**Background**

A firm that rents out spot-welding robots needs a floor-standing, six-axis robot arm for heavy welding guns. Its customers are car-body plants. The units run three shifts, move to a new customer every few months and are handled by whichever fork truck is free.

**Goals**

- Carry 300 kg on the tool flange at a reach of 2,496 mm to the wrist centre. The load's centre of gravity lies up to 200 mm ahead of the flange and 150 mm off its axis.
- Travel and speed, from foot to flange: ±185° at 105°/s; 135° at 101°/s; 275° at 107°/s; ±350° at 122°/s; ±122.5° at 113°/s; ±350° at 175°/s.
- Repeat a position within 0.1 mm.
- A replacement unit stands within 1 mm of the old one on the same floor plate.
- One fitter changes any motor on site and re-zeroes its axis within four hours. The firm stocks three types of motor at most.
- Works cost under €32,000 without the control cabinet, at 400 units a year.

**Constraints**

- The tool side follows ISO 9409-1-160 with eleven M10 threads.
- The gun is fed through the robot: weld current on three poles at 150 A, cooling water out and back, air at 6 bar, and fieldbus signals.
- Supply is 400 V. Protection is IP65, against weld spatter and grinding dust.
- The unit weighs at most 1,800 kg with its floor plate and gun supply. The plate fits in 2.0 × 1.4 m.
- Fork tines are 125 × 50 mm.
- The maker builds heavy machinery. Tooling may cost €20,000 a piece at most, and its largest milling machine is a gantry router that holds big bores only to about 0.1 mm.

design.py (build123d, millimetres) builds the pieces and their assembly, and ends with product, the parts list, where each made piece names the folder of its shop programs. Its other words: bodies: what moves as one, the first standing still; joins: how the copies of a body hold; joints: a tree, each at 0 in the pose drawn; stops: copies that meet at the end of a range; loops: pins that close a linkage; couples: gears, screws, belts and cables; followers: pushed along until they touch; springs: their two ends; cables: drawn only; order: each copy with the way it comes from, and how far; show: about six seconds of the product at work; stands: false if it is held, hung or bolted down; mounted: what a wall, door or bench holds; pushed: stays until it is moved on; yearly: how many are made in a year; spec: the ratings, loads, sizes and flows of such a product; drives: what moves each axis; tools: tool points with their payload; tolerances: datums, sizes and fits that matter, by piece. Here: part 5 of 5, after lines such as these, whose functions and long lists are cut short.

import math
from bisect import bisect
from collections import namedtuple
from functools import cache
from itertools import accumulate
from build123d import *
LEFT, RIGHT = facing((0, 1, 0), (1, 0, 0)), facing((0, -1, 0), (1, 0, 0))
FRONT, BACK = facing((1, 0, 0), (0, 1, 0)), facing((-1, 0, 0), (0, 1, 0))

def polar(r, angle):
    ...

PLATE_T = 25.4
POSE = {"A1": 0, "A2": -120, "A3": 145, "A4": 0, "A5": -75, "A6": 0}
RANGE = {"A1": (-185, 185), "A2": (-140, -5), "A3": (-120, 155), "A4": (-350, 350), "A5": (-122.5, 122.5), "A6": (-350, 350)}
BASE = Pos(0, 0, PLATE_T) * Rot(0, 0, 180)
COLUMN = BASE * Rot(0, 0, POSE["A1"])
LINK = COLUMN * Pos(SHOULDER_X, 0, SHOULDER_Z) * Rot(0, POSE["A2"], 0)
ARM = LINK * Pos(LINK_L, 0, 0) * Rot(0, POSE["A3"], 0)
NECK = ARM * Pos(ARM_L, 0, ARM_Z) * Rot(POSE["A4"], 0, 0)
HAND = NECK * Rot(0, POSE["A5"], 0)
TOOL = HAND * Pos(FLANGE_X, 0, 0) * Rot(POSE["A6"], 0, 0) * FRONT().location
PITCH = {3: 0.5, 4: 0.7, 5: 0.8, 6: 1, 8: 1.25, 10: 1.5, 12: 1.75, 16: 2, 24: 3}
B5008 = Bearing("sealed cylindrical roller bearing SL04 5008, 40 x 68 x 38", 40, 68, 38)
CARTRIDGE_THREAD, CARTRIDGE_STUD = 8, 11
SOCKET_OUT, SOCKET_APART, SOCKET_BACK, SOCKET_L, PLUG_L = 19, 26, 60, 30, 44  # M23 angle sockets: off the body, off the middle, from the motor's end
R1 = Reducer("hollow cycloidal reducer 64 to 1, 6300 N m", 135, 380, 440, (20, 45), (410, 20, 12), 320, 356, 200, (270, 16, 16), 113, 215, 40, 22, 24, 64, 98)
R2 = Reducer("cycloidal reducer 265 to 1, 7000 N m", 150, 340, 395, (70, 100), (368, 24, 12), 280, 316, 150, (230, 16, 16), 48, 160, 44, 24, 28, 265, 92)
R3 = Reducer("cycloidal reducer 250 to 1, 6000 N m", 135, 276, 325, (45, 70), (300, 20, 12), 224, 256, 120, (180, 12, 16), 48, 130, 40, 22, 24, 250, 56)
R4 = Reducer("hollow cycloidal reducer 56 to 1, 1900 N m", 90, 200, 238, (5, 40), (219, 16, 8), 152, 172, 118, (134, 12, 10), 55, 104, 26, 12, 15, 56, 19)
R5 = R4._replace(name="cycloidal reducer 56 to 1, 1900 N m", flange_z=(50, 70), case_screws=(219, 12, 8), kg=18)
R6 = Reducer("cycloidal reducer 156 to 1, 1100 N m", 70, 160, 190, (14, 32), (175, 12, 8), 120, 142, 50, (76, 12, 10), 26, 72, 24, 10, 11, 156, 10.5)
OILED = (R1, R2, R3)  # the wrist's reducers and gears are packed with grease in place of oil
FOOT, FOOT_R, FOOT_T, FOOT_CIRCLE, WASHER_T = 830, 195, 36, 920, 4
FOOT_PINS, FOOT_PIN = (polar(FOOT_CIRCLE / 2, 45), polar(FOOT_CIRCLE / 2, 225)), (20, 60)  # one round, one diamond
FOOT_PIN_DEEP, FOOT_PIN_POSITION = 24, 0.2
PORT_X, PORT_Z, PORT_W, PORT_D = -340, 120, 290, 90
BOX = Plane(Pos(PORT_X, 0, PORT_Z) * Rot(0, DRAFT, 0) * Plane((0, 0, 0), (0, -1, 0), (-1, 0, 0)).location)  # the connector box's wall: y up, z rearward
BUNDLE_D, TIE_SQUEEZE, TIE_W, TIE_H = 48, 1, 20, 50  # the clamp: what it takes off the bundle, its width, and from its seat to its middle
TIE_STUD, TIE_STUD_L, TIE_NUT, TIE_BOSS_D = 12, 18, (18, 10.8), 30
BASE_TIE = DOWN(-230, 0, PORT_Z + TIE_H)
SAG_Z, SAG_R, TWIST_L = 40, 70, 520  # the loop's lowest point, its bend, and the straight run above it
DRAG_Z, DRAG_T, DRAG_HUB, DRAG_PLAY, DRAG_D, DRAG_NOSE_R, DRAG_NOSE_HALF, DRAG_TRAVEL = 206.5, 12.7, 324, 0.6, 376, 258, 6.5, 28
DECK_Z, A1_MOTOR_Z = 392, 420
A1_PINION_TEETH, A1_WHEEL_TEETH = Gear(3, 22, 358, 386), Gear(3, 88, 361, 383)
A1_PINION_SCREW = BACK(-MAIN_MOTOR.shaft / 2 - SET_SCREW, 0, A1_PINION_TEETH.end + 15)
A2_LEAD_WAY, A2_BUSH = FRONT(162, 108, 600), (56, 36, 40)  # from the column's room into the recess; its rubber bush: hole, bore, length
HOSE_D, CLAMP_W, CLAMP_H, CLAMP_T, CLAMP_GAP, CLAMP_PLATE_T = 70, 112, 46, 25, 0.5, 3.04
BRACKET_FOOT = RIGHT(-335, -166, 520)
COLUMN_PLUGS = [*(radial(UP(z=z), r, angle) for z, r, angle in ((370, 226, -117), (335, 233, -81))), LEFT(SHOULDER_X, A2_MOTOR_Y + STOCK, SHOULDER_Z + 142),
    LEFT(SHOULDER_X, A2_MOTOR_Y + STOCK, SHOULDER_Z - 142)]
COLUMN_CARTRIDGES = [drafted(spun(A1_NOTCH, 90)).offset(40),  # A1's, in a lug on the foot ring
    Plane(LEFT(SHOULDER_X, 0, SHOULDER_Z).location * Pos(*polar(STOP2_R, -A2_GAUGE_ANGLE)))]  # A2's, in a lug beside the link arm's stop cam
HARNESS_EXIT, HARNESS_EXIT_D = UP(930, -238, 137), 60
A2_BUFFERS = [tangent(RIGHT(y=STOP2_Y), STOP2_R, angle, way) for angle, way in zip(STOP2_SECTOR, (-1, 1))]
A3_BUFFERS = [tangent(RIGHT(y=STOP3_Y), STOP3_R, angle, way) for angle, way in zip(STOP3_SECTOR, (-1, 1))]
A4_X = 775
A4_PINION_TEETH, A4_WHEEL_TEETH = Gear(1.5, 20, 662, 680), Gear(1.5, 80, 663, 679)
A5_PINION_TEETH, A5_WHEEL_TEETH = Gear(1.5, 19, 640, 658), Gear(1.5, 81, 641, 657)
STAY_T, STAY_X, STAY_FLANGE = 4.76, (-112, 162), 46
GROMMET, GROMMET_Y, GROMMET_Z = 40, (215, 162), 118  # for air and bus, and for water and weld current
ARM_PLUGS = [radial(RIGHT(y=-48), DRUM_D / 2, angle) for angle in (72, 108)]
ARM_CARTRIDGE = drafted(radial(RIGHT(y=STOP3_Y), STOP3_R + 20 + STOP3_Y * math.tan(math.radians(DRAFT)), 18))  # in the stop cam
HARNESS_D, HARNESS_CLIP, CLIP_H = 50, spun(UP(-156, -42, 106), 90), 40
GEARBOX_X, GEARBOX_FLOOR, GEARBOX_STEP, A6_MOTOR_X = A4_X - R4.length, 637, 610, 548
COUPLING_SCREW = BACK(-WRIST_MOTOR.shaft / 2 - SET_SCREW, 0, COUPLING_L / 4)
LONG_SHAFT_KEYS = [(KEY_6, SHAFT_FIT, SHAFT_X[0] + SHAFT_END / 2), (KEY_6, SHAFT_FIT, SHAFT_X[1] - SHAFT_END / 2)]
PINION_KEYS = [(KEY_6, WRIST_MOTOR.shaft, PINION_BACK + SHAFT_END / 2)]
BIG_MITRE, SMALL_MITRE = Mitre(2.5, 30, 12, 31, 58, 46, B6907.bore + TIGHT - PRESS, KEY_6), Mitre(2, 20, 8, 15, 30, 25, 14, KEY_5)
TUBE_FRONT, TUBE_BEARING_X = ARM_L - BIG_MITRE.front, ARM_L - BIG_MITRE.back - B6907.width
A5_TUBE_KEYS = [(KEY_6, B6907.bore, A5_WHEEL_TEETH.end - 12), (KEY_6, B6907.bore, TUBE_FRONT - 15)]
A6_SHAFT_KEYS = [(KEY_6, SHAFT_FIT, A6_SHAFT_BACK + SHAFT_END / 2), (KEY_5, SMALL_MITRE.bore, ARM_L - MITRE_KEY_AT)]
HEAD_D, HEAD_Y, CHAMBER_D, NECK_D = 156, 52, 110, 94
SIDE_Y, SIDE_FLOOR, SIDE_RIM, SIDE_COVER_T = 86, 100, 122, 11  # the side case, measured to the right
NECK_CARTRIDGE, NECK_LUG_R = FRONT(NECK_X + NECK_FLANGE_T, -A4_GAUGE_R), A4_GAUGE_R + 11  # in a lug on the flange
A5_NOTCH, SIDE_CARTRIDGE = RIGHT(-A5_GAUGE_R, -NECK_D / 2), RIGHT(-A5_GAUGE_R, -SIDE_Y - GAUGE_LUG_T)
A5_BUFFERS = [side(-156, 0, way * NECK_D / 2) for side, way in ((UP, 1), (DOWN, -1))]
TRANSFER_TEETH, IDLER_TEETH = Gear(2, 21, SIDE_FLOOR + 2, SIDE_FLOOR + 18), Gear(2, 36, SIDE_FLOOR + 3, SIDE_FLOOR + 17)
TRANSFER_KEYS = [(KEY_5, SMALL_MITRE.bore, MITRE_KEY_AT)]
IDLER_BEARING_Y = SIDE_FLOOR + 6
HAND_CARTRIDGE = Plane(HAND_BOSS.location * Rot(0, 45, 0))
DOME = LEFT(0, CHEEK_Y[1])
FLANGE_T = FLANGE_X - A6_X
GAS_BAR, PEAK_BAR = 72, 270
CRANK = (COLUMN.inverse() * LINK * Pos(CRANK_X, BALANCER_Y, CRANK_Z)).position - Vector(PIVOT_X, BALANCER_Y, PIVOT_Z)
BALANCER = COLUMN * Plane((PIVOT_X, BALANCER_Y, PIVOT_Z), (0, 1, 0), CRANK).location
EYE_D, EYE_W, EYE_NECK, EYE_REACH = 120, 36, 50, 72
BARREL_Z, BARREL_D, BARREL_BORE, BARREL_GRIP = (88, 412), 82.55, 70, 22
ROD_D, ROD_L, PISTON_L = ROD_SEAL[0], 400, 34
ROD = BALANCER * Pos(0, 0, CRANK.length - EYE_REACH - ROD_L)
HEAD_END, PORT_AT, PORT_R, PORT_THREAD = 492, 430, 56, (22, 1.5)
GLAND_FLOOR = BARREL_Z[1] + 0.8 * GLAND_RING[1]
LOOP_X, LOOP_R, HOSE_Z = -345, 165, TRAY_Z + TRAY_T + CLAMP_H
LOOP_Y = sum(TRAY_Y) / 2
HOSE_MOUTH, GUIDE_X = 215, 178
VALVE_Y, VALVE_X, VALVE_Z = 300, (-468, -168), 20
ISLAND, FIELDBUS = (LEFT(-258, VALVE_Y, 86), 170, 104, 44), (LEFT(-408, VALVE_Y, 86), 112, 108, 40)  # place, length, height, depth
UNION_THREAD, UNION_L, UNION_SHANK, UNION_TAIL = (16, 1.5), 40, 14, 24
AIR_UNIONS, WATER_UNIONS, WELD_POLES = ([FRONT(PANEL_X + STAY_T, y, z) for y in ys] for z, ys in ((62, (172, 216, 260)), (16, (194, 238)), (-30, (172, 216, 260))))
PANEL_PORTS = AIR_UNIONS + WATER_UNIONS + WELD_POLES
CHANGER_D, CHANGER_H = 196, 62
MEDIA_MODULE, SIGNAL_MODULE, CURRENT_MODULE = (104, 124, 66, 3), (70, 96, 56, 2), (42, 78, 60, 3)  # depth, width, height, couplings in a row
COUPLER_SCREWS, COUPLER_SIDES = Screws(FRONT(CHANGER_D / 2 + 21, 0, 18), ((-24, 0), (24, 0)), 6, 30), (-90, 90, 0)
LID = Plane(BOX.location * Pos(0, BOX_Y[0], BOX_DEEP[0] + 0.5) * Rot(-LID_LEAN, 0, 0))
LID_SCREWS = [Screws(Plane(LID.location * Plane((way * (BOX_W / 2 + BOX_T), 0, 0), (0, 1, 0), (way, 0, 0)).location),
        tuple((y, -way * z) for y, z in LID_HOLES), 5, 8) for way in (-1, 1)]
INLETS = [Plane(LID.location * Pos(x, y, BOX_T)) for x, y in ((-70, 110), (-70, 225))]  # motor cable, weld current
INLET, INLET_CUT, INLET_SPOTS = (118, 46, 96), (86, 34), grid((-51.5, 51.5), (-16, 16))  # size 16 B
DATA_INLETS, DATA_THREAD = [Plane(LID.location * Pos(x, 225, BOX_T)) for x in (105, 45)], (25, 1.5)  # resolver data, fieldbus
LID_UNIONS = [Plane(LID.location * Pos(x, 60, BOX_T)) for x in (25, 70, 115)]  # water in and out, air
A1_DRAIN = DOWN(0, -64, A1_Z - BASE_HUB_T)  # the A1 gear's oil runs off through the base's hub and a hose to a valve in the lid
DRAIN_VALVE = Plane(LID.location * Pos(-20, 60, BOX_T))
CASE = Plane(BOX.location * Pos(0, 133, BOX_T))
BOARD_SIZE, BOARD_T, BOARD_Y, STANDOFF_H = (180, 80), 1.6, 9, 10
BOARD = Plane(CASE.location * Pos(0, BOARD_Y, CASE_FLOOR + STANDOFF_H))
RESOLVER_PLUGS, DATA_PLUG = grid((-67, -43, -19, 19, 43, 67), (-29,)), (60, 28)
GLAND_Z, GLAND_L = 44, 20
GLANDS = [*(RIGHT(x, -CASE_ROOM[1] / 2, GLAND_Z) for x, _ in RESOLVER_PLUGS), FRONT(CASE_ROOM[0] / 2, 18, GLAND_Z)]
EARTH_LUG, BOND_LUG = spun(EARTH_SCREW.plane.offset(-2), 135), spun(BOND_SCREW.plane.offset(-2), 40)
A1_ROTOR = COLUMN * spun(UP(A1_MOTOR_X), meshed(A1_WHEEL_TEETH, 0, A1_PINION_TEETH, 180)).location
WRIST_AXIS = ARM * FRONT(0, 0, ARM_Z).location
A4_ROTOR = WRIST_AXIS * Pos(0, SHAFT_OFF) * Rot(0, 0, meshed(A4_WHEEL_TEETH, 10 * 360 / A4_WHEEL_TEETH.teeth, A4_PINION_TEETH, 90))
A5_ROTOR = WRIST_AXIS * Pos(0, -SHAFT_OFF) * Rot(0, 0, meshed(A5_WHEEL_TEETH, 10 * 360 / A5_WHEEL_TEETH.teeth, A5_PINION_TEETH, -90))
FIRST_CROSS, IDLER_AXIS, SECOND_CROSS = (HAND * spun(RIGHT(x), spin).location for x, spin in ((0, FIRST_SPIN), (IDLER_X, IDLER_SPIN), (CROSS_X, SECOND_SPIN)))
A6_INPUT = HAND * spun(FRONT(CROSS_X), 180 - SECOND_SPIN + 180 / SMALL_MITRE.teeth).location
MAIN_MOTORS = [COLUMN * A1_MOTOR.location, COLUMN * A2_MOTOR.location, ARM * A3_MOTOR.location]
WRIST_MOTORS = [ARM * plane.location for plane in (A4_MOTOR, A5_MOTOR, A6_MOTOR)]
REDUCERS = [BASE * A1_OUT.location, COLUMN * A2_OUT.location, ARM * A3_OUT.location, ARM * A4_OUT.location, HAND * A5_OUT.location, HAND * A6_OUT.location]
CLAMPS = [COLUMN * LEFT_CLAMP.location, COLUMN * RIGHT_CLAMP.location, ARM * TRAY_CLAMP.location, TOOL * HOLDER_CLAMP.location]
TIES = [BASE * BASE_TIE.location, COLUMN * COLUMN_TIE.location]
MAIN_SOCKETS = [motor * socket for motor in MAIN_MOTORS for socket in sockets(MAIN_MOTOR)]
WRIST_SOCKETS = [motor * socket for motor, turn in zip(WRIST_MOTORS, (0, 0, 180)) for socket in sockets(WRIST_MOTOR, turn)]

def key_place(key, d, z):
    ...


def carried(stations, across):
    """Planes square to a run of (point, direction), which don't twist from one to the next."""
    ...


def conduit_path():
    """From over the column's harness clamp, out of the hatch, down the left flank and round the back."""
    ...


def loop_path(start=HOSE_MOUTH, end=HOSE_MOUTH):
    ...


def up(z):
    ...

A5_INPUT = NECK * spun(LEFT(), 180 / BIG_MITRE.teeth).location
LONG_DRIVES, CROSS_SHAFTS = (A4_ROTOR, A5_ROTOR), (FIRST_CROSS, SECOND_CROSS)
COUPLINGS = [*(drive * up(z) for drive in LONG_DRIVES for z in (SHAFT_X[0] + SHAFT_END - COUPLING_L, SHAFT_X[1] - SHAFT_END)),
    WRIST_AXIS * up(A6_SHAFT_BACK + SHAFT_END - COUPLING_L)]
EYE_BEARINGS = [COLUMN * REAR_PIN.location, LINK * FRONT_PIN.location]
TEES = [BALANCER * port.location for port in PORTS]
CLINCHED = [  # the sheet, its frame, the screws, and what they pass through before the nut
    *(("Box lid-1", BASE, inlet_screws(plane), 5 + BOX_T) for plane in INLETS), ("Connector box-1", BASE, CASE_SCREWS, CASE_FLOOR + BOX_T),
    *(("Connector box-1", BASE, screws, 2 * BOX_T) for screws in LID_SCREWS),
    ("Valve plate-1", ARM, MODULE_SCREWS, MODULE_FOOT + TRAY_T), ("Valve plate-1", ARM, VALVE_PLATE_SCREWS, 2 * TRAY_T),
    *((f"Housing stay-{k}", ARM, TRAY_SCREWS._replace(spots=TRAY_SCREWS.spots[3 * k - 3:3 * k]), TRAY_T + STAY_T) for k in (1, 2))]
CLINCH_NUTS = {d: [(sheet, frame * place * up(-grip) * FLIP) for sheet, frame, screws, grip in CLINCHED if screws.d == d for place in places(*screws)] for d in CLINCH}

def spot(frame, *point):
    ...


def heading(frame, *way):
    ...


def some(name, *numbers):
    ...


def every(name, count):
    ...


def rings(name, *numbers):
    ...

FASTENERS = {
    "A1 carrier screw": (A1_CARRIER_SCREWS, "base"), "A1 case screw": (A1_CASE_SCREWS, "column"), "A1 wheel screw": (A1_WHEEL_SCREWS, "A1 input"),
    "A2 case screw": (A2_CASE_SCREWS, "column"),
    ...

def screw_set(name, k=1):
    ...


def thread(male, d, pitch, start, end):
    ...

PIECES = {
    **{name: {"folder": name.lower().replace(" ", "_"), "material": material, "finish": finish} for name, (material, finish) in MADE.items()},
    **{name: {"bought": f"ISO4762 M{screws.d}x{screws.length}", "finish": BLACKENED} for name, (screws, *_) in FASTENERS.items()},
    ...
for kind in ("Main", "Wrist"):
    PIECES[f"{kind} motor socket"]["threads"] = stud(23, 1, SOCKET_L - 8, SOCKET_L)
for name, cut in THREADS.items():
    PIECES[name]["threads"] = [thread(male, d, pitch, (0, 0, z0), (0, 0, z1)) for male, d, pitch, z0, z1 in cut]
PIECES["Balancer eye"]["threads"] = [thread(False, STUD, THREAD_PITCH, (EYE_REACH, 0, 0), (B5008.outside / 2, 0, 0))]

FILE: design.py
for name, planes in (("Rotating column", COLUMN_CARTRIDGES), ("Forearm", [ARM_CARTRIDGE]), ("Wrist neck", [NECK_CARTRIDGE]), ("Side case", [SIDE_CARTRIDGE]),
        ("Swing frame", [HAND_CARTRIDGE])):
    PIECES[name]["threads"] = [thread(False, CARTRIDGE_THREAD, PITCH[CARTRIDGE_THREAD], plane.origin, plane.offset(-CARTRIDGE_STUD - 2).origin) for plane in planes]


def case_of(k):
    return [f"A{k} reducer case-1", f"A{k} output seal-1", f"A{k} case ring-1", *every(f"A{k} main bearing", 2), *every(f"A{k} case shim", k == 5)]


def carrier_of(k):
    return [f"A{k} reducer carrier-1", *every(f"A{k} cycloid disc", 2), *every(f"A{k} eccentric shaft", 3), *every(f"A{k} carrier ring", k <= len(OILED)),
        *every(f"A{k} friction shim", k >= 3)]


def reducer(k):
    """The unit as it is bought; its friction shims are laid in on their own."""
    return [name for name in (*case_of(k), *carrier_of(k), f"A{k} reducer input-1") if "shim" not in name]


def motor_part(part, axis, count=1):
    kind, k = ("Main", axis) if axis < 4 else ("Wrist", axis - 3)
    return every(f"{kind} motor {part}", k * count)[-count:]


def stator_of(axis):
    return [name for part, count in (("case", 1), ("stator", 1), ("brake", 1), ("resolver", 1), ("bearing", 2), ("socket", 2))
        for name in motor_part(part, axis, count)]


def motor(axis):
    return stator_of(axis) + motor_part("rotor", axis)


def plugs(axis):
    return some("Motor plug", 2 * axis - 1, 2 * axis)


def clinched(*sheets):
    """The self-clinching nuts of these sheets, with their places."""
    return {f"Clinch nut M{d}-{k}": place for d, nuts in CLINCH_NUTS.items() for k, (sheet, place) in enumerate(nuts, 1) if sheet in sheets}


BODIES = {
    "base": ["Floor plate-1", "Base-1", *carrier_of(1), "Harness clamp-1"], "drag ring": ["Drag ring-1"],
    "column": ["Rotating column-1", *case_of(1), *case_of(2), *stator_of(1), *stator_of(2), *plugs(1), *plugs(2), "Tube seal-1", "Input seal-1", "Motor seal-1",
        "A2 lead bush-1", "Rear pin-1", "Pin washer-1", "Eye bearing inner-1", *every("Gauge cartridge", 2), *every("Oil plug", 4), "Column conduit-1",
        "Conduit bracket-1", *every("Clamp half", 4), *every("Clamp plate", 2), "Stop dog-1", *every("Clamp nut", 2),
        "Harness bracket-1", "Harness clamp-2", "Harness clamp nut-1"],
    "link arm": ["Link arm-1", *carrier_of(2), *carrier_of(3), "Front pin-1", "Pin washer-2", "Eye bearing inner-2", *every("A2 buffer", 2)],
    "forearm": ["Forearm-1", *case_of(3), *case_of(4), *(name for axis in (3, 4, 5, 6) for name in stator_of(axis) + plugs(axis)), "Input seal-2",
        "Wrist gear housing-1", *every("Pinion head bearing outer", 2), *every("Pinion bearing outer", 2), "Hollow shaft bearing outer-1",
        *every("A3 buffer", 2), "Gauge cartridge-3",
        *some("Oil plug", 5, 6), "Hose housing-1", *every("Housing stay", 2), "Dress hose-1", "Return spring-1", "Spring seat-1", "Hose guide-1",
        "Valve plate-1", "Valve island-1", "Bus module-1", "Union panel-1", "Harness clip-1", "A6 lead bush-1", *every("Union", 5), *every("Weld pole", 3),
        *every("Union nut", 8), *clinched("Valve plate-1", *every("Housing stay", 2)), *every("Grommet", 4), *some("Clamp half", 5, 6), "Clamp plate-3",
        *some("Clamp nut", 3, 4)],
    "neck": ["Wrist neck-1", *carrier_of(4), *carrier_of(5), "Trunnion-1", "Hollow shaft bearing outer-2", *some("Cross bearing outer", 1, 2),
        "Support bearing inner-1", "Gauge cartridge-4", *every("A5 buffer", 2)],
    "hand": ["Swing frame-1", *case_of(5), *case_of(6), "Wrist cover-1", "Side case-1", "Side cover-1", "Bearing sleeve-1", "Idler pin-1", "Idler circlip-1",
        "Cross bearing inner-5", *some("Cross bearing outer", 3, 4), "Support bearing outer-1", *some("Gauge cartridge", 5, 6)],
    "flange": ["Tool flange-1", "Flange cap-1", *carrier_of(6), "Hose holder-1", "Hose cuff-1", *some("Clamp half", 7, 8), "Clamp plate-4", "Tool changer-1",
        "Media module-1", "Signal module-1", "Weld current module-1", "Flange dowel-1"],
    "cylinder": ["Balancer eye-1", "Eye bearing outer-1", "Balancer cap-1", "Balancer barrel-1", "Balancer gland-1", "Rod seal-1", "Rod bush-1", "Gland seal-1",
        "Bellows-1", *every("Port block", 2), *every("Accumulator", 2), "Pressure gauge-1", "Burst disc-1", *every("Port plug", 2), "Eye shim-1"],
    "rod": ["Piston rod-1", "Piston-1", "Piston seal-1", "Stud seal-1", "Guide band-1", "Balancer eye-2", "Eye bearing outer-2"],
    "A1 input": ["A1 reducer input-1", "A1 wheel-1"], "A1 rotor": ["Main motor rotor-1", "A1 pinion-1", "Pinion screw-1"],
    "A2 rotor": ["Main motor rotor-2", "A2 reducer input-1"], "A3 rotor": ["Main motor rotor-3", "A3 reducer input-1"],
    "A4 input": ["A4 reducer input-1", "A4 wheel-1"],
    "A4 rotor": ["Wrist motor rotor-1", "Connecting shaft-1", *some("Coupling", 1, 2), *some("Coupling screw", 1, 2), "A4 pinion-1",
        *some("Shaft key", 1, 2, 3), "Pinion head bearing inner-1", "Pinion bearing inner-1", "Pinion circlip-1"],
    "A5 input": ["A5 reducer input-1", "A5 mitre gear-2"],
    "A5 shaft": ["A5 hollow shaft-1", "A5 wheel-1", "A5 mitre gear-1", *some("Shaft key", 7, 8), *every("Hollow shaft bearing inner", 2),
        *every("A6 shaft bearing outer", 2)],
    "A5 rotor": ["Wrist motor rotor-2", "Connecting shaft-2", *some("Coupling", 3, 4), *some("Coupling screw", 3, 4), "A5 pinion-1",
        *some("Shaft key", 4, 5, 6), "Pinion head bearing inner-2", "Pinion bearing inner-2", "Pinion circlip-2"],
    "A6 input": ["A6 reducer input-1", "A6 mitre gear-4"],
    "A6 second": ["Transfer pinion-2", "A6 mitre gear-3", "Mitre key-3", *some("Cross bearing inner", 3, 4)], "A6 idler": ["Idler gear-1", "Cross bearing outer-5"],
    "A6 first": ["Transfer pinion-1", "A6 mitre gear-2", "Mitre key-2", *some("Cross bearing inner", 1, 2)],
    "A6 rotor": ["Wrist motor rotor-3", "Coupling-5", "Coupling screw-5", "A6 shaft-1", "A6 mitre gear-1", "Shaft key-9", "Mitre key-1",
        *every("A6 shaft bearing inner", 2)]}
for name, (screws, *bodies) in FASTENERS.items():
    for k, body in enumerate(bodies, 1):
        BODIES[body] += screw_set(name, k)


def hinge(name, on, moves, frame, z=0, **more):
    return {"name": name, "type": "hinge", "on": on, "moves": moves, "at": spot(frame, 0, 0, z), "axis": heading(frame), **more}


def axis_joint(name, on, moves, frame):
    return hinge(name, on, moves, frame, range=[end - POSE[name] for end in RANGE[name]])


PISTON_Z = CRANK.length - EYE_REACH - ROD_L
STROKE = [BARREL_Z[0] + PISTON_L - PISTON_Z, GLAND_FLOOR - PISTON_Z]
JOINTS = [
    axis_joint("A1", "base", "column", REDUCERS[0] * up(R1.plate)), axis_joint("A2", "column", "link arm", REDUCERS[1] * up(R2.plate)),
    axis_joint("A3", "link arm", "forearm", REDUCERS[2] * up(R3.plate)),
    axis_joint("A4", "forearm", "neck", WRIST_AXIS * up(A4_X - R4.plate)), axis_joint("A5", "neck", "hand", NECK * LEFT().location),
    axis_joint("A6", "hand", "flange", TOOL * up(-FLANGE_T)),
    hinge("balancer swing", "column", "cylinder", EYE_BEARINGS[0], B5008.width / 2, range=[-22, 22]),
    {"name": "balancer stroke", "type": "slide", "on": "cylinder", "moves": "rod", "at": spot(ROD), "axis": heading(ROD), "range": STROKE},
    hinge("A1 drag stop", "base", "drag ring", BASE, DRAG_Z + 4, range=[-DRAG_TRAVEL, DRAG_TRAVEL]),
    *(hinge(body, on, body, frame, z) for body, on, frame, z in (
        ("A1 input", "column", REDUCERS[0], R1.length), ("A1 rotor", "column", A1_ROTOR, A1_MOTOR_Z), ("A2 rotor", "column", MAIN_MOTORS[1], 0),
        ("A3 rotor", "forearm", MAIN_MOTORS[2], 0), ("A4 input", "forearm", WRIST_AXIS, GEARBOX_X), ("A4 rotor", "forearm", A4_ROTOR, GEARBOX_FLOOR),
        ("A5 input", "neck", A5_INPUT, HEAD_Y), ("A5 shaft", "neck", WRIST_AXIS, TUBE_BEARING_X), ("A5 rotor", "forearm", A5_ROTOR, GEARBOX_FLOOR),
        ("A6 input", "hand", A6_INPUT, SMALL_MITRE.back), ("A6 second", "hand", SECOND_CROSS, SIDE_Y), ("A6 idler", "hand", IDLER_AXIS, IDLER_BEARING_Y),
        ("A6 first", "hand", FIRST_CROSS, SIDE_Y), ("A6 rotor", "forearm", WRIST_AXIS, A6_MOTOR_X)))]


def geared(follows, drive, ratio, *between, **more):
    return {"follows": follows, "drive": drive, "ratio": ratio, "between": list(between), **more}


# The wrist is coupled: the controller turns the A5 motor along with A4, and the A6 motor along with A4 and A5; a couple names one drive only
COUPLES = [
    *(geared(body, f"A{k}", r.ratio, f"A{k} reducer input-1", "A5 reducer case-1" if r is R5 else f"A{k} reducer carrier-1", unit=True)
        for k, (body, r) in enumerate((("A1 input", R1), ("A2 rotor", R2), ("A3 rotor", R3), ("A4 input", R4), ("A5 input", R5), ("A6 input", R6)), 1)),
    geared("A1 rotor", "A1 input", -A1_WHEEL_TEETH.teeth / A1_PINION_TEETH.teeth, "A1 pinion-1", "A1 wheel-1"),
    geared("A4 rotor", "A4 input", -A4_WHEEL_TEETH.teeth / A4_PINION_TEETH.teeth, "A4 pinion-1", "A4 wheel-1"),
    geared("A5 shaft", "A5 input", 1, "A5 mitre gear-1", "A5 mitre gear-2"),
    geared("A5 rotor", "A5 shaft", -A5_WHEEL_TEETH.teeth / A5_PINION_TEETH.teeth, "A5 pinion-1", "A5 wheel-1"),
    geared("A6 second", "A6 input", -1, "A6 mitre gear-3", "A6 mitre gear-4"),
    geared("A6 idler", "A6 second", -TRANSFER_TEETH.teeth / IDLER_TEETH.teeth, "Idler gear-1", "Transfer pinion-2"),
    geared("A6 first", "A6 idler", -IDLER_TEETH.teeth / TRANSFER_TEETH.teeth, "Transfer pinion-1", "Idler gear-1"),
    geared("A6 rotor", "A6 first", 1, "A6 mitre gear-1", "A6 mitre gear-2")]

# Shaft seals, clinch nuts and the flange's dowel are drawn at their nominal size; they are sold with their interference
PRESSED = {
    "Floor plate-1": ["Foot pin-1", "Sword pin-1"], "Base-1": ["Cable tube-1", *every("Stop pin", 2)], "Stop pin-1": ["A1 buffer-1"],
    "Stop pin-2": ["A1 buffer-2"], "Rotating column-1": ["Tube seal-1", "Input seal-1", "Rear pin-1", "A2 lead bush-1"], "Link arm-1": ["Front pin-1"],
    "Forearm-1": ["Input seal-2", "A6 lead bush-1"], "Tool flange-1": ["Flange dowel-1", "Flange cap-1"],
    "Rear pin-1": ["Eye bearing inner-1"], "Front pin-1": ["Eye bearing inner-2"], "Balancer eye-1": ["Eye bearing outer-1"],
    "Balancer eye-2": ["Eye bearing outer-2"], "Balancer gland-1": ["Rod bush-1"],
    "Main motor rotor-1": ["A1 pinion-1"], "A4 reducer input-1": ["A4 wheel-1"], "A5 reducer input-1": ["A5 mitre gear-2"], "A6 reducer input-1": ["A6 mitre gear-4"],
    "Wrist gear housing-1": [*every("Pinion head bearing outer", 2), *every("Pinion bearing outer", 2), "Hollow shaft bearing outer-1"],
    "A4 pinion-1": ["Pinion head bearing inner-1", "Pinion bearing inner-1"], "A5 pinion-1": ["Pinion head bearing inner-2", "Pinion bearing inner-2"],
    "Connecting shaft-1": some("Coupling", 1, 2), "Connecting shaft-2": some("Coupling", 3, 4), "A6 shaft-1": ["A6 mitre gear-1", *every("A6 shaft bearing inner", 2)],
    "A5 hollow shaft-1": ["A5 wheel-1", "A5 mitre gear-1", *every("Hollow shaft bearing inner", 2), *every("A6 shaft bearing outer", 2)],
    "Wrist neck-1": ["Hollow shaft bearing outer-2"],
    "Trunnion-1": [*some("Cross bearing outer", 1, 2), "Support bearing inner-1"], "Bearing sleeve-1": some("Cross bearing outer", 3, 4),
    "Side case-1": ["Support bearing outer-1", "Idler pin-1"],
    "Transfer pinion-1": ["A6 mitre gear-2", *some("Cross bearing inner", 1, 2)], "Transfer pinion-2": ["A6 mitre gear-3", *some("Cross bearing inner", 3, 4)],
    "Idler gear-1": ["Cross bearing outer-5"],
    **{sheet: list(clinched(sheet)) for sheet, *_ in CLINCHED}}
JOINS = [*([name, seat, "press"] for seat, names in PRESSED.items() for name in names), ["Hose holder-1", "Tool flange-1", "clamp"],
    ["Piston seal-1", "Piston-1", "snap"], *([f"Grommet-{k}", f"Housing stay-{(k + 1) // 2}", "snap"] for k in range(1, 5))]

# ---------------------------------------------------------------- cables

FRAMES = {"base": BASE, "column": COLUMN, "link arm": LINK, "forearm": ARM, "flange": TOOL}
X, Y, Z = Vector(1, 0, 0), Vector(0, 1, 0), Vector(0, 0, 1)
POWER, SIGNAL, AIR, WATER, SHEATH, EARTH, OIL = "black rubber", "#3c4a40 rubber", "#2c62b4 plastic", "#8c8e8c rubber", "#242628 plastic", "#b8c070 plastic", "#5a4630 rubber"


def run(body, *stations):
    """Points and directions, given in the body's own frame."""
    return [[body, spot(FRAMES[body], *point), heading(FRAMES[body], *way)] for point, way in stations]


def leaves(body, frame, *point, way=Z):
    return [[body, spot(frame, *point), heading(frame, *way)]]


def enters(body, frame, *point):
    return leaves(body, frame, *point, way=-Z)


def cable(d, finish, *runs):
    return {"d": d, "finish": finish, "through": [station for part in runs for station in part]}


def strand(trunk, r, angle):
    """One cable's way in a bundle, r off its middle."""
    return [[body, list(plane.from_local_coords(polar(r, angle))), way] for (body, _, way), plane in zip(trunk, carried([station[1:] for station in trunk], Y))]


def backward(stations):
    return [[body, point, [-v for v in way]] for body, point, way in stations[::-1]]


def to_plug(axis, k):
    return enters("column" if axis < 3 else "forearm", (MAIN_SOCKETS + WRIST_SOCKETS)[2 * axis - 2 + k], 0, 0, SOCKET_L + PLUG_L)

def through_tie(body, frame):
    return [station for x in (-TIE_W / 2, TIE_W / 2) for station in leaves(body, frame, x, 0, TIE_H, way=X)]


SAG = run("base", (((BASE_TIE.origin.X + TIE_W / 2 - SAG_R) / 2, 0, (PORT_Z + SAG_Z) / 2), (1, 0, -1.4)),
    *(((x - SAG_R, 0, SAG_Z + SAG_R + z), (-z, 0, x)) for x, z in (polar(SAG_R, angle) for angle in (-90, -45, 0))))
RISER = run("base", ((PORT_X - 15, 0, PORT_Z), X)) + through_tie("base", TIES[0]) + SAG + through_tie("column", TIES[1])
CONDUIT = run("column", *((conduit_path() @ (k / 24), conduit_path() % (k / 24)) for k in range(1, 25)))
SHOULDER_LOOP = CONDUIT[-1:] + run("column", ((-60, -360, 450), (1, -0.05, -0.2))) + run("link arm", ((0, -262, 0), (1, 0.1, 0)), ((220, -240, 0), X))
ELBOW_LOOP = leaves("link arm", LINK * HARNESS_EXIT.location, 0, 0, -25) + run("forearm", ((-205, -185, -160), (-0.6, 0.2, 0.8)),
    ((-235, -150, 75), (0.35, 0.3, 0.9))) + [station for x in (-14, 14) for station in leaves("forearm", ARM * HARNESS_CLIP.location, x, 0, CLIP_H, way=X)]
HARNESS = RISER + CONDUIT[:-1] + SHOULDER_LOOP + run("link arm", ((830, -244, 20), X)) + ELBOW_LOOP + run("forearm", ((-165, 60, 140), (-0.2, 1, -0.1)))
DROP = run("forearm", ((-190, 170, 30), -Z), ((-185, 160, -60), -Z))
# By their numbers: weld current 0 to 2, power and resolver of A3 to A6 3 to 10, water 11 and 12, fieldbus 13, air 14, power and resolver of A1 and A2 15 to 18
LEAD_D = (10, 10, 10, 10, 7, 9, 7, 9, 7, 9, 7, 9, 9, 7, 10, 10, 7, 10, 7)
RISER_RING = (*range(4, 11), 15, 16, 11, 12, 13, 17, 18, 14)
# The leads of A1 and A2 leave the bundle above the column's clamp: down the right of the A1 motor to its plugs, and over to the A2 lead bush
BREAKOUTS = ((((-38, -30, 700), (-1, -1, 0.8)), ((-160, -106, 598), (-0.7, 0, -1)), ((-200, -108, 542), (-0.8, 0.3, -1)), ((-270, -24, 478), (-0.1, 0.8, 0.2))),
    (((-76, -84, 698), (-0.8, -0.6, -0.2)), ((-178, -118, 590), (-0.8, 0, -1)), ((-266, -52, 502), (-0.2, 1, 0.4))),
    (((52, 28, 712), (0.5, 0.6, 0.2)), ((90, 94, 678), (0.1, 0.3, -0.6)), ((116, 102, 612), (0.8, 0.2, -0.8))),
    (((60, 74, 700), (0.6, 1, -0.1)), ((78, 100, 682), (0.5, 0.4, -0.7)), ((122, 114, 610), (1, 0.1, -0.5))))
TORSION_RATED = "torsion-rated robot {}, polyurethane, +/-360 degrees a metre"


def core(k):
    """A cable's place in the harness: four lie in its core, eleven round them."""
    return (7.2, 90 * k) if k < 4 else (17.5, 360 * k / 11)


def riser_place(k):
    """In the riser the leads of A1 and A2 join the ring round the core, which they close."""
    if k not in RISER_RING:
        return core(k)
    widths, n = [LEAD_D[lead] for lead in RISER_RING], RISER_RING.index(k)
    return (BUNDLE_D - LEAD_D[k]) / 2, core(RISER_RING[0])[1] + 360 * (sum(widths[:n]) + widths[n] / 2) / sum(widths)


def through_a1(k, finish, start, trunk, *end):
    """Lead k, from the connector box up the riser and on along the trunk."""
    way = strand(RISER, *riser_place(k)) + strand(trunk, *core(k))[len(RISER):]
    return {"name": TORSION_RATED.format("hose" if finish in (AIR, WATER) else "cable"), **cable(LEAD_D[k], finish, start, way, *end)}


def through_gland(k, x, y):
    return leaves("base", BASE * BOARD.location, x, y, BOARD_T + 6) + [station for z in (0, GLAND_L)
        for station in leaves("base", BASE * CASE.location * GLANDS[k].location, 0, 0, z)]


def motor_cables(axis):
    """Power with brake and earth from the motor connector, and resolver with thermistor from the board."""
    for k, finish in enumerate((POWER, SIGNAL)):
        start = through_gland(axis - 1, *RESOLVER_PLUGS[axis - 1]) if k else enters("base", BASE * INLETS[0].location, 12 * axis - 36, 0, -14)
        s = 12 * k
        branch = {1: BREAKOUTS[k], 2: (*BREAKOUTS[2 + k], ((172, 108, 594 + s), (1, 0, 0.2))),
            3: (((-110, 140 - s, -142), X), ((-40 + 4.5 * s, 165, -124), (0.5, 0.8, 0.4))), 4: (((-205, 120 + s, 95 - s), (-0.6, 0, -1)),),
            5: (((-215, 140 + s, 30), (-0.1, 0, -1)),),
            6: (((-150 + s, 118, -175), (0.5, -0.4, -0.8)), ((-82 + s, 66, -238), (1, -0.6, 0)), ((-45 + 0.9 * s, 45, -205), Z), ((-45 + 0.9 * s, 45, -178), Z),
                ((30, 55, -110 + s), (1, 0, 0.3)))}[axis]
        trunk = RISER if axis < 3 else HARNESS + DROP * (axis in (3, 6))
        yield through_a1(2 * axis + k + (13 if axis < 3 else -3), finish, start, trunk, run("column" if axis < 3 else "forearm", *branch), to_plug(axis, k))


def supply_line(inlet, point, finish, k, *end):
    return through_a1(k, finish, enters("base", BASE * inlet.location, *point), HARNESS + DROP * (finish in (AIR, SIGNAL)), *end)


def to_panel(k, port):
    return backward(strand(SUPPLY_GROMMETS, 9, 72 * k)) + leaves("forearm", ARM * port.location, 0, 0, -UNION_TAIL)


def to_module(module, x):
    plane, _, height, depth = module
    x, y, z = plane.origin.X + x, VALVE_Y + depth / 2, plane.origin.Z - height / 2
    return run("forearm", ((x, y, z - 20), Z), ((x, y, z), Z))


CUFF = CLAMPS[3] * FRONT(z=CLAMP_H).location
WRIST_LOOP = run("forearm", ((HOSE_MOUTH, LOOP_Y - LOOP_R, HOSE_Z), X), ((560, -175, 35), (1, -0.45, -0.45))) + leaves("flange", CUFF, 0, 0, -30)
DRESS = run("forearm", *((loop_path() @ (k / 16), loop_path() % (k / 16)) for k in range(16))) + WRIST_LOOP + leaves("flange", CUFF, 0, 0, 30)
GROMMETS, SUPPLY_GROMMETS = (run("forearm", *(((x + side, y, GROMMET_Z), -X) for x in STAY_X[::-1] for side in (6, -11))) for y in GROMMET_Y)


def tool_line(k, d, finish, *end):
    """From its port in the panel through the dress hose to the tool changer."""
    bow = run("forearm", ((385 + 5 * k, 250 + 10 * k, 140 - 8 * k), (0, 1, 1)))
    return cable(d, finish, leaves("forearm", ARM * PANEL_PORTS[k].location, 0, 0, UNION_L), bow, strand(DRESS, 18, 45 * k + 180), run("flange", *end))


def to_media_port(k):
    x, z = 20 * k - 40, 22 + 30 * (k % 2)
    return ((x - 95, -285 - 9 * k, z - 45), (1, -0.1, 0.4)), ((x, -CHANGER_D / 2 - MEDIA_MODULE[0], z), Y)


# Rails: 400 V three-phase from the cabinet's six fused servo amplifiers (A1 to A3 up to 30 A, A4 to A6 up to 16 A), 24 V 2 A for each brake and the
# earth core come in by the motor connector and reach each motor in its power cable; so each link with a motor has its own earth. Each resolver and
# winding thermistor goes in its own cable to the resolver board, which takes 24 V through its 0.5 A fuse, and its data link, from the first data
# connector; the second brings the 24 V 1 A fieldbus. The weld connector brings two live cores and earth, the unions cooling water and 6 bar air.
# Two valves lock and free the tool changer. The stop buttons are at cabinet and pendant: they cut amplifiers and brake rail, and the brakes close.
CABLES = [
    *(lead for axis in range(1, 7) for lead in motor_cables(axis)),
    *(supply_line(INLETS[1], (24 * k - 24, 0, -14), POWER, k, to_panel(k, port)) for k, port in enumerate(WELD_POLES)),
    *(supply_line(LID_UNIONS[k], (0, 0, -UNION_TAIL), WATER, 11 + k, to_panel(3 + k, port)) for k, port in enumerate(WATER_UNIONS)),
    supply_line(LID_UNIONS[2], (0, 0, -UNION_TAIL), AIR, 14, run("forearm", ((-250, 240, -150), (-0.8, 1, 0))), to_module(ISLAND, -60)),
    supply_line(DATA_INLETS[1], (0, 0, -11), SIGNAL, 13, run("forearm", ((-290, 230, -140), (-1, 0.7, 0))), to_module(FIELDBUS, -28)),
    cable(7, SIGNAL, backward(to_module(FIELDBUS, 24)), to_module(ISLAND, -40)),
    *(cable(10, AIR, enters("forearm", ARM * AIR_UNIONS[k].location, 0, 0, -UNION_TAIL), strand(GROMMETS, 8, 90 * k),
            run("forearm", ((-175 - 14 * k, 225 + 11 * k, 10), -Z)), to_module(ISLAND, 40 - 20 * k)) for k in range(3)),
    *(tool_line(k, 8, AIR, ((-175, -135, 16 * k - 25), (1, 0, 0.6)), ((*polar(CHANGER_D / 2, -135), 20 + 22 * k), (1, 1, 0))) for k in range(2)),
    *(tool_line(k, 12, finish, *to_media_port(k - 1)) for k, finish in ((2, AIR), (3, WATER), (4, WATER))),
    *(tool_line(5 + k, 10, POWER, ((0, -154 - 11 * k, -40), X), ((179 + 11 * k, -60, 15), (0.1, 1, 0.3)),
            ((CHANGER_D / 2 + CURRENT_MODULE[0], 20 * k - 20, 44), -X)) for k in range(3)),
    cable(7, SIGNAL, backward(to_module(FIELDBUS, 0)), run("forearm", ((-165, 265, 10), Z)), backward(strand(GROMMETS, 8, 270)),
        run("forearm", ((250, 300, 135), (0.6, 1, 0.3)), ((270, 375, 195), (0, 0.7, 0.7))), DRESS,
        run("flange", ((-190, -85, -30), (1, 0, 0.8)), ((-135, 20, 35), Y), ((-SIGNAL_MODULE[1] / 2, (CHANGER_D + SIGNAL_MODULE[0]) / 2, 38), X))),
    cable(7, SIGNAL, through_gland(6, *DATA_PLUG), leaves("base", BASE * CASE.location, 140, 14, 72), leaves("base", BASE * DATA_INLETS[0].location, 0, 0, -11)),
    cable(6, EARTH, leaves("base", BASE * BOND_LUG.location, 32, 0, 5, way=X), leaves("base", BASE * INLETS[0].location, -36, 0, -14)),
    cable(HARNESS_D, SHEATH, SHOULDER_LOOP), cable(HARNESS_D, SHEATH, ELBOW_LOOP),
    cable(HOSE_D, SHEATH, WRIST_LOOP),
    *(cable(d, finish, leaves("base", BASE * plane.location, 0, 0, z), run("base", ((-900, y, d / 2 - PLATE_T), -X)))
        for d, finish, plane, z, y in ((26, POWER, INLETS[0], INLET[2], 40), (26, POWER, INLETS[1], INLET[2], 100),
            *((10, SIGNAL, plane, 58, -20 - 12 * k) for k, plane in enumerate(DATA_INLETS[::-1])),
            *((12, finish, plane, UNION_L, -50 - 14 * k) for k, (plane, finish) in enumerate(zip(LID_UNIONS, (WATER, WATER, AIR)))))),
    cable(9, EARTH, leaves("base", BASE * EARTH_LUG.location, 32, 0, 5, way=X),
        run("base", ((-496, 361, 8), (-1, -0.4, 0)), ((-660, 140, 12), (-1, -1, 0)), ((-900, 70, 4.5 - PLATE_T), -X))),
    cable(12, OIL, leaves("base", BASE * A1_DRAIN.location, 0, 0, UNION_L), run("base", ((-50, -60, PORT_Z - 18), -X), ((PORT_X + 20, -26, PORT_Z - 18), -X),
        ((PORT_X - 15, -26, PORT_Z - 18), -X)), leaves("base", BASE * DRAIN_VALVE.location, 0, 0, -UNION_TAIL))]

# ---------------------------------------------------------------- order of assembly


def put(frame, travel, *names):
    """They come down the frame's z axis, or up it if travel is negative."""
    return {"put": list(names), "from": heading(frame, 0, 0, travel), "travel": abs(travel)}


def put_round(frame, name, *moves):
    return {"put": [name], "path": [list(Vector(heading(frame, *move)) * Vector(move).length) for move in moves]}


def group(name, first, *steps):
    return {"group": name, "steps": [{"put": first if isinstance(first, list) else [first]}, *steps]}


def drive_in(frame, name, k=1):
    screws = FASTENERS[name][0]
    return put(frame * screws.plane.location, screws.length + 5, *screw_set(name, k))


def each(frames, travel, name, first=1):
    return [put(frame, travel, f"{name}-{k}") for k, frame in enumerate(frames, first)]


def on(frame, planes):
    return [frame * plane.location for plane in planes]


def keys_in(frame, keys, name, first):
    return each([frame * key_place(*key) for key in keys], 20, name, first)


def fit_motor(axis, travel, *names):
    kind, k = ("Main", axis) if axis < 4 else ("Wrist", axis - 3)
    frame = (MAIN_MOTORS + WRIST_MOTORS)[axis - 1]
    return [put(frame, travel, *(names or motor(axis))), drive_in(frame, f"{kind} motor screw", k)]


def plug_in(axis):
    return put((MAIN_SOCKETS + WRIST_SOCKETS)[2 * axis - 1], 30, *plugs(axis))


def fan_in(frame, name):
    """Screws of a circle that lies behind the wrist come from the side."""
    screws = FASTENERS[name][0]
    return [put_round(frame * screws.plane.location, f"{name}-{k}", (screws.length + 3) * Z, 160 * Vector(at).normalized()) for k, at in enumerate(screws.spots, 1)]


def cross_shaft(k, housing):
    frame = CROSS_SHAFTS[k - 1]
    return group(f"cross shaft {k}", housing, put(frame, -30, *rings("Cross bearing", 2 * k - 1)), put(frame, 30, *rings("Cross bearing", 2 * k)),
        put(frame, 110, f"Transfer pinion-{k}"), *keys_in(frame, TRANSFER_KEYS, "Mitre key", k + 1), put(frame, -30, f"A6 mitre gear-{k + 1}"))


def lock(k):
    return put(COUPLINGS[k - 1] * COUPLING_SCREW.location, 15, f"Coupling screw-{k}")


def long_drive(k):
    frame = LONG_DRIVES[k - 1]
    return [group(f"long shaft {k}", f"Connecting shaft-{k}", *keys_in(frame, LONG_SHAFT_KEYS, "Shaft key", 3 * k - 2),
            put(frame, -40, f"Coupling-{2 * k - 1}"), put(frame, 40, f"Coupling-{2 * k}"), put(frame, -60, *motor(k + 3)), lock(2 * k - 1), lock(2 * k)),
        *fit_motor(k + 3, 760, f"@long shaft {k}"), plug_in(k + 3)]


def clinch(sheet):
    return [put(place, 10, name) for name, place in clinched(sheet).items()]


def clamp_on(k):
    return [put(CLAMPS[k - 1], 60, f"Clamp half-{2 * k}"), put(CLAMPS[k - 1], 20, f"Clamp plate-{k}"), drive_in(CLAMPS[k - 1], "Clamp screw", k)]


# The harness is drawn through port and tube, and the base's clamp closed on it, before the turret is set on the floor plate; the column's is closed with A1 at 0.
# The cables are laid before the board case and the connector box are closed, and the gears are filled last; none of this has a step
ORDER = [
    group("A1 gear", reducer(1), put(COLUMN, 40, "A1 wheel-1"), drive_in(COLUMN, "A1 wheel screw")),
    group("foot", "Base-1", put(BASE, 60, "Cable tube-1"), put(BASE, 50, *every("Stop pin", 2)),
        put(BASE, 240, "Drag ring-1", *every("A1 buffer", 2)), put(BASE, -40, "Union-9"), put(TIES[0], 40, "Harness clamp-1")),
    group("turret", "Rotating column-1", put(COLUMN, -200, "Tube seal-1"), put(COLUMN, -200, "@A1 gear"), drive_in(COLUMN, "A1 case screw"),
        put(COLUMN, -60, "Stop dog-1"), drive_in(COLUMN, "Dog screw"), put(BASE, -260, "@foot"), drive_in(BASE, "A1 carrier screw")),
    {"put": ["Floor plate-1"]}, put(BASE, 40, "Foot pin-1", "Sword pin-1"), put(BASE, 100, "@turret"), put(BASE, 40, *every("Foot washer", 8)),
    put(BASE, 80, *every("Foot bolt", 8)),
    group("A1 drive", motor(1), put(COLUMN, -70, "A1 pinion-1"), put(A1_ROTOR * A1_PINION_SCREW.location, 20, "Pinion screw-1"), plug_in(1)),
    put(COLUMN, 400, "Motor seal-1"), put(COLUMN * A2_LEAD_WAY.location, 60, "A2 lead bush-1"), *fit_motor(1, 450, "@A1 drive"),
    put(COLUMN, 400, "Harness bracket-1"), drive_in(COLUMN, "Harness bracket screw"),
    put_round(TIES[1], "Harness clamp-2", (TIE_STUD_L + 2) * Z, 40 * X, -30 * Z, 160 * X), put(TIES[1], -20, "Harness clamp nut-1"),
    put(REDUCERS[1], 160, "Input seal-1"), put(REDUCERS[1], -260, *reducer(2)), drive_in(COLUMN, "A2 case screw"),
    *each(on(COLUMN, COLUMN_PLUGS), 30, "Oil plug"), *each(on(COLUMN, COLUMN_CARTRIDGES), 30, "Gauge cartridge"),
    group("link", "Link arm-1", *each(on(LINK, A2_BUFFERS), 30, "A2 buffer")), put(REDUCERS[1], -250, "@link"), drive_in(LINK, "A2 carrier screw"),
    *fit_motor(2, 200), plug_in(2),
    group("elbow", "Forearm-1", put(REDUCERS[2], -160, "Input seal-2"), put(REDUCERS[2], -300, *reducer(3)), drive_in(ARM, "A3 case screw"),
        put(REDUCERS[2], -30, "A3 friction shim-1"),
        *each(on(ARM, A3_BUFFERS), 30, "A3 buffer"), *each(on(ARM, ARM_PLUGS), 30, "Oil plug", 5), put(ARM * ARM_CARTRIDGE.location, 30, "Gauge cartridge-3"),
        put(ARM * HARNESS_CLIP.location, 30, "Harness clip-1"), put(ARM, -30, "A6 lead bush-1")),
    put(REDUCERS[2], 150, "@elbow"), drive_in(LINK, "A3 carrier screw"), *fit_motor(3, 200), plug_in(3),

    group("inner shaft", "A6 shaft-1", *(put(WRIST_AXIS, 40, *rings("A6 shaft bearing", k)) for k in (1, 2)), *keys_in(WRIST_AXIS, A6_SHAFT_KEYS[1:], "Mitre key", 1)),
    group("shafts", "A5 hollow shaft-1", put(WRIST_AXIS, 400, "@inner shaft"), put(WRIST_AXIS, 70, *rings("Hollow shaft bearing", 2)),
        *keys_in(WRIST_AXIS, A5_TUBE_KEYS[1:] + A6_SHAFT_KEYS[:1], "Shaft key", 8)),
    # A tube through the empty rear seat backs the front bearing's inner ring while a pinion is pressed in. The rear bearing follows, pressed by both
    # its rings, with the pinion's head on the anvil
    group("spur stage", "Wrist gear housing-1", put(WRIST_AXIS, 80, *rings("Hollow shaft bearing", 1)),
        *(put(WRIST_AXIS, 90, *rings("Pinion head bearing", k)) for k in (1, 2)), put(WRIST_AXIS, 80, "A5 wheel-1"),
        put(WRIST_AXIS, 210, "A4 pinion-1", "A5 pinion-1"), *(put(WRIST_AXIS, -130, *rings("Pinion bearing", k)) for k in (1, 2)),
        put(WRIST_AXIS, -130, *every("Pinion circlip", 2)), *keys_in(A4_ROTOR, PINION_KEYS, "Shaft key", 3), *keys_in(A5_ROTOR, PINION_KEYS, "Shaft key", 6)),
    group("A5 gear", reducer(5), put(A5_INPUT, -80, "A5 case shim-1"), put(A5_INPUT, -40, "A5 friction shim-1"), put(A5_INPUT, -40, "A5 mitre gear-2")),
    group("A6 gear", reducer(6), put(A6_INPUT, -30, "A6 mitre gear-4")),
    cross_shaft(1, "Trunnion-1"), cross_shaft(2, "Bearing sleeve-1"),
    group("hand", "Swing frame-1", put(A5_INPUT, 120, "@A5 gear"), drive_in(HAND, "A5 case screw"), put(TOOL, 120, "@A6 gear"), drive_in(HAND, "A6 case screw"),
        put(SECOND_CROSS, 120, "@cross shaft 2"), put(HAND * HAND_CARTRIDGE.location, 30, "Gauge cartridge-6")),
    group("A6 drive", motor(6), put(WRIST_AXIS, 50, "Coupling-5"), lock(5), plug_in(6)),
    group("idler", "Idler gear-1", put(IDLER_AXIS, 30, *rings("Cross bearing", 5))),
    group("side", "Side case-1", put(FIRST_CROSS, -30, *rings("Support bearing", 1)), put(IDLER_AXIS, 50, "Idler pin-1"),
        put(HAND * SIDE_CARTRIDGE.location, 30, "Gauge cartridge-5")),
    group("tool flange", "Tool flange-1", put(TOOL, 30, "Flange dowel-1")),
    group("wrist", "Wrist neck-1", put(WRIST_AXIS, -240, "@shafts"), put_round(NECK, "A5 mitre gear-1", 45 * X, -150 * Y),
        put_round(NECK, "A6 mitre gear-1", 20 * X, -150 * Y), put(WRIST_AXIS, -210, "A4 friction shim-1"), put(WRIST_AXIS, -210, *reducer(4)),
        *fan_in(NECK, "Neck screw"), *each(on(NECK, A5_BUFFERS), 20, "A5 buffer"), put(WRIST_AXIS, -110, "A4 wheel-1"),
        *keys_in(WRIST_AXIS, A5_TUBE_KEYS[:1], "Shaft key", 7), put(WRIST_AXIS, -120, "@spur stage"), drive_in(WRIST_AXIS, "Gear housing screw"),
        *fit_motor(6, 200, "@A6 drive"), put(A5_INPUT, 250, "@hand"), put(FIRST_CROSS, 130, "@cross shaft 1"), drive_in(NECK, "Trunnion screw"),
        put(FIRST_CROSS, 60, "@side"), drive_in(HAND, "Side case screw"), put(IDLER_AXIS, 40, "@idler"), put(IDLER_AXIS, 20, "Idler circlip-1"),
        put(FIRST_CROSS, 30, "Side cover-1"), drive_in(HAND, "Side cover screw"), put(A5_INPUT, 60, "Wrist cover-1"),
        drive_in(HAND * DOME.location, "Wrist cover screw"), put(TOOL, 30, "A6 friction shim-1"), put(TOOL, 30, "@tool flange"), drive_in(TOOL, "Flange screw"), put(TOOL, 30, "Flange cap-1")),
    put(WRIST_AXIS, 520, "@wrist"), *fan_in(ARM, "A4 case screw"), put(NECK * NECK_CARTRIDGE.location, 30, "Gauge cartridge-4"), *long_drive(1), *long_drive(2),

    *(group(f"eye {k}", f"Balancer eye-{k}", put(EYE_BEARINGS[0], 50, *rings("Eye bearing", k))) for k in (1, 2)),
    group("piston", "Piston-1", put(ROD, 30, "Piston seal-1"), put(ROD, -30, "Guide band-1"), put(ROD, 20, "Stud seal-1"), put(ROD, 50, "Piston rod-1")),
    group("gland", "Balancer gland-1", put(ROD, -100, "Rod bush-1"), put(ROD, 20, "Rod seal-1"), put(ROD, -40, "Gland seal-1")),
    group("counterbalance", "Balancer barrel-1", put(ROD, 360, "@piston"), put(ROD, 220, "@gland"), put(ROD, 130, "Bellows-1"), put(ROD, 40, "@eye 2"),
        put(ROD, -40, "Balancer cap-1"), put(ROD, -40, "Eye shim-1"), put(ROD, -40, "@eye 1"), *each(TEES, 20, "Port block"), put(ROD, -30, *every("Accumulator", 2)),
        put(EYE_BEARINGS[0], 30, "Pressure gauge-1", "Burst disc-1"), put(EYE_BEARINGS[0], -30, *every("Port plug", 2))),
    # It is pinned without pressure, and then filled with oil at a port plug; the oil is not listed
    {**put_round(BALANCER, "@counterbalance", (0, 24, -125), -250 * X), "turn": {"at": spot(EYE_BEARINGS[1]), "axis": heading(EYE_BEARINGS[1]), "angle": -11}},
    put(EYE_BEARINGS[0], 140, "Rear pin-1", "Front pin-1"), put(EYE_BEARINGS[0], 20, *every("Pin washer", 2)), drive_in(COLUMN, "Pin screw"),
    drive_in(LINK, "Keeper screw"),

    group("box", "Connector box-1", *clinch("Connector box-1")), put(BASE * BOX.location, 100, "@box"), drive_in(BASE, "Box screw"),
    put(BASE * BOX.location, 200, "Earth lug-2"), put(BASE * BOX.location, 25, "Earth screw-2"),
    group("converter", ["Board case-1", "Case gasket-1"], put(BASE * BOX.location, 70, *every("Standoff", 6)), put(BASE * BOX.location, 70, "Resolver board-1"),
        drive_in(BASE, "Board screw")),
    put(BASE * BOX.location, 200, "@converter"), drive_in(BASE, "Board case screw"), put(BASE * BOX.location, 150, "Case lid-1"), drive_in(BASE, "Case lid screw"),
    group("lid", "Box lid-1", *clinch("Box lid-1"),
        put(BASE * LID.location, 40, "Motor connector-1", "Weld connector-1", *every("Data connector", 2), *some("Union", 6, 7, 8), "Drain valve-1"),
        put(BASE * LID.location, 110, *every("Connector screw", 8)), put(BASE * LID.location, -150, *every("Connector nut", 2), *some("Union nut", 9, 10, 11, 12))),
    put(BASE * BOX.location, 220, "@lid"), *(put(BASE * screws.plane.location, 20, *screw_set("Lid screw", k)) for k, screws in enumerate(LID_SCREWS, 1)),
    put(BASE, 30, "Earth lug-1"), drive_in(BASE, "Earth screw"),
    put(COLUMN * BRACKET_FOOT.location, 150, "Conduit bracket-1"), drive_in(COLUMN, "Bracket screw"), put(CLAMPS[0], 60, "Clamp half-1"),
    put(CLAMPS[1], 60, "Clamp half-3"),
    {"put": ["Column conduit-1"], "in_place": "threaded"}, *clamp_on(1), *clamp_on(2), put(CLAMPS[1], -30, *some("Clamp nut", 1, 2)),

    *(step for stay in every("Housing stay", 2) for step in (group(f"clinched {stay}", stay, *clinch(stay)), put(REDUCERS[2], 300, f"@clinched {stay}"))),
    drive_in(ARM, "Stay screw"), put(WRIST_AXIS, 12, *every("Grommet", 4)), put(REDUCERS[2], 100, "Union panel-1"), drive_in(ARM, "Panel screw"),
    put(WRIST_AXIS, 40, *every("Union", 5), *every("Weld pole", 3)), put(WRIST_AXIS, -30, *every("Union nut", 8)),
    group("valve plate", "Valve plate-1", *clinch("Valve plate-1")),
    group("hose return", "Hose housing-1", put(ARM, -30, "@valve plate"), drive_in(ARM, "Valve plate screw"),
        put(REDUCERS[2], 160, "Valve island-1", "Bus module-1"), drive_in(ARM, "Module screw"), put(WRIST_AXIS, 60, "Hose guide-1"), drive_in(ARM, "Guide screw")),
    put(ARM, 200, "@hose return"), drive_in(ARM, "Housing screw"), put(ARM, 150, "Clamp half-5"),
    put(WRIST_AXIS, -800, "Dress hose-1", "Return spring-1", "Spring seat-1"), *clamp_on(3), put(ARM, -30, *some("Clamp nut", 3, 4)),
    put(TOOL, 40, "Hose holder-1"), drive_in(TOOL, "Holder screw"), put(CLAMPS[3], 60, "Clamp half-7"), put(CLAMPS[3], 60, "Hose cuff-1"), *clamp_on(4),
    put(TOOL, 40, "Tool changer-1"), drive_in(TOOL, "Changer screw"),
    put(TOOL, 90, "Media module-1", "Signal module-1", "Weld current module-1"),
    *(put(TOOL * Rot(0, 0, side) * FRONT().location, 130, *screw_set("Coupler screw", k)) for k, side in enumerate(COUPLER_SIDES, 1))]

# Axis: rated and peak torque of its reducer, speed, and the axis that its motor turns with. The A6 motor turns with A4 too
RATINGS = {1: (6300, 15700, 105), 2: (7000, 17500, 101), 3: (6000, 15000, 107), 4: (1900, 4700, 122), 5: (1900, 4700, 113, "A4"), 6: (1100, 2700, 175, "A5")}
ROBOT_KG, PLATE_KG, DRESS_KG = 1120, 420, 40


def reach_for(seconds, *angles):
    """A move to the controller's angles of A1 to A6."""
    return {"move": {name: angle - POSE[name] for name, angle in zip(POSE, angles)}, "seconds": seconds}


product = {
    "name": "Six-axis spot-welding robot, 300 kg at 2,496 mm", "yearly": 400, "pieces": PIECES, "bodies": BODIES, "joins": JOINS, "joints": JOINTS, "couples": COUPLES,
    "loops": [{"between": ["rod", "link arm"], "at": spot(EYE_BEARINGS[1], 0, 0, B5008.width / 2), "axis": heading(EYE_BEARINGS[1])}],
    # The ranges of A1 to A6 are the controller's; the buffers of A1, A2, A3 and A5 stand just beyond them, and the piston never reaches its ends
    "stops": [*({"joint": "balancer stroke", "at": end, "between": ["Piston-1", name]} for end, name in zip(STROKE, ("Balancer cap-1", "Balancer gland-1"))),
        *({"joint": "A1 drag stop", "at": end, "between": ["Drag ring-1", name]} for end, name in zip((-DRAG_TRAVEL, DRAG_TRAVEL), every("A1 buffer", 2)))],
    "followers": [{"joint": "A1 drag stop", "between": ["Drag ring-1", "Stop dog-1"], "pushed": True}],
    "springs": [{"copy": "Bellows-1", "from": ["cylinder", spot(BALANCER, 0, 0, HEAD_END - 12)], "to": ["rod", spot(ROD, 0, 0, ROD_L - 1)]}],
    "drives": [{"joint": f"A{axis}", "by": motor_part("stator", axis) + motor_part("rotor", axis), "brake": True,
            **dict(zip(("rated", "peak", "speed", "with"), rating))} for axis, rating in RATINGS.items()],
    "tools": [{"on": "Tool flange-1", "at": spot(TOOL), "payload_kg": 300}],
    "cables": CABLES, "order": ORDER,
    "show": [reach_for(1.5, 35, -75, 100, 0, 60, 0), reach_for(0.6, 35, -62, 92, 0, 58, 45), reach_for(1, -5, -70, 95, 45, 50, 120),
        reach_for(1, -40, -50, 70, -50, 65, -60), reach_for(0.5, -40, -62, 72, -20, 55, -30), reach_for(1.5, *POSE.values())],
    "tolerances": {name: {"features": [{"at": [x, y, z], "position": FOOT_PIN_POSITION} for x, y in FOOT_PINS]}
        for name, z in (("Floor plate", PLATE_T / 2), ("Base", FOOT_T / 2))},
    "stands": False, "mounted": ["Floor plate-1"],
    "spec": {"grams": 1000 * (ROBOT_KG + PLATE_KG + DRESS_KG), "volts": 400, "ip": 65, "mates": [["Tool flange-1", "PCD 160"]],
        "loads": [{"in": "Balancer barrel-1", "bar": PEAK_BAR}]}}
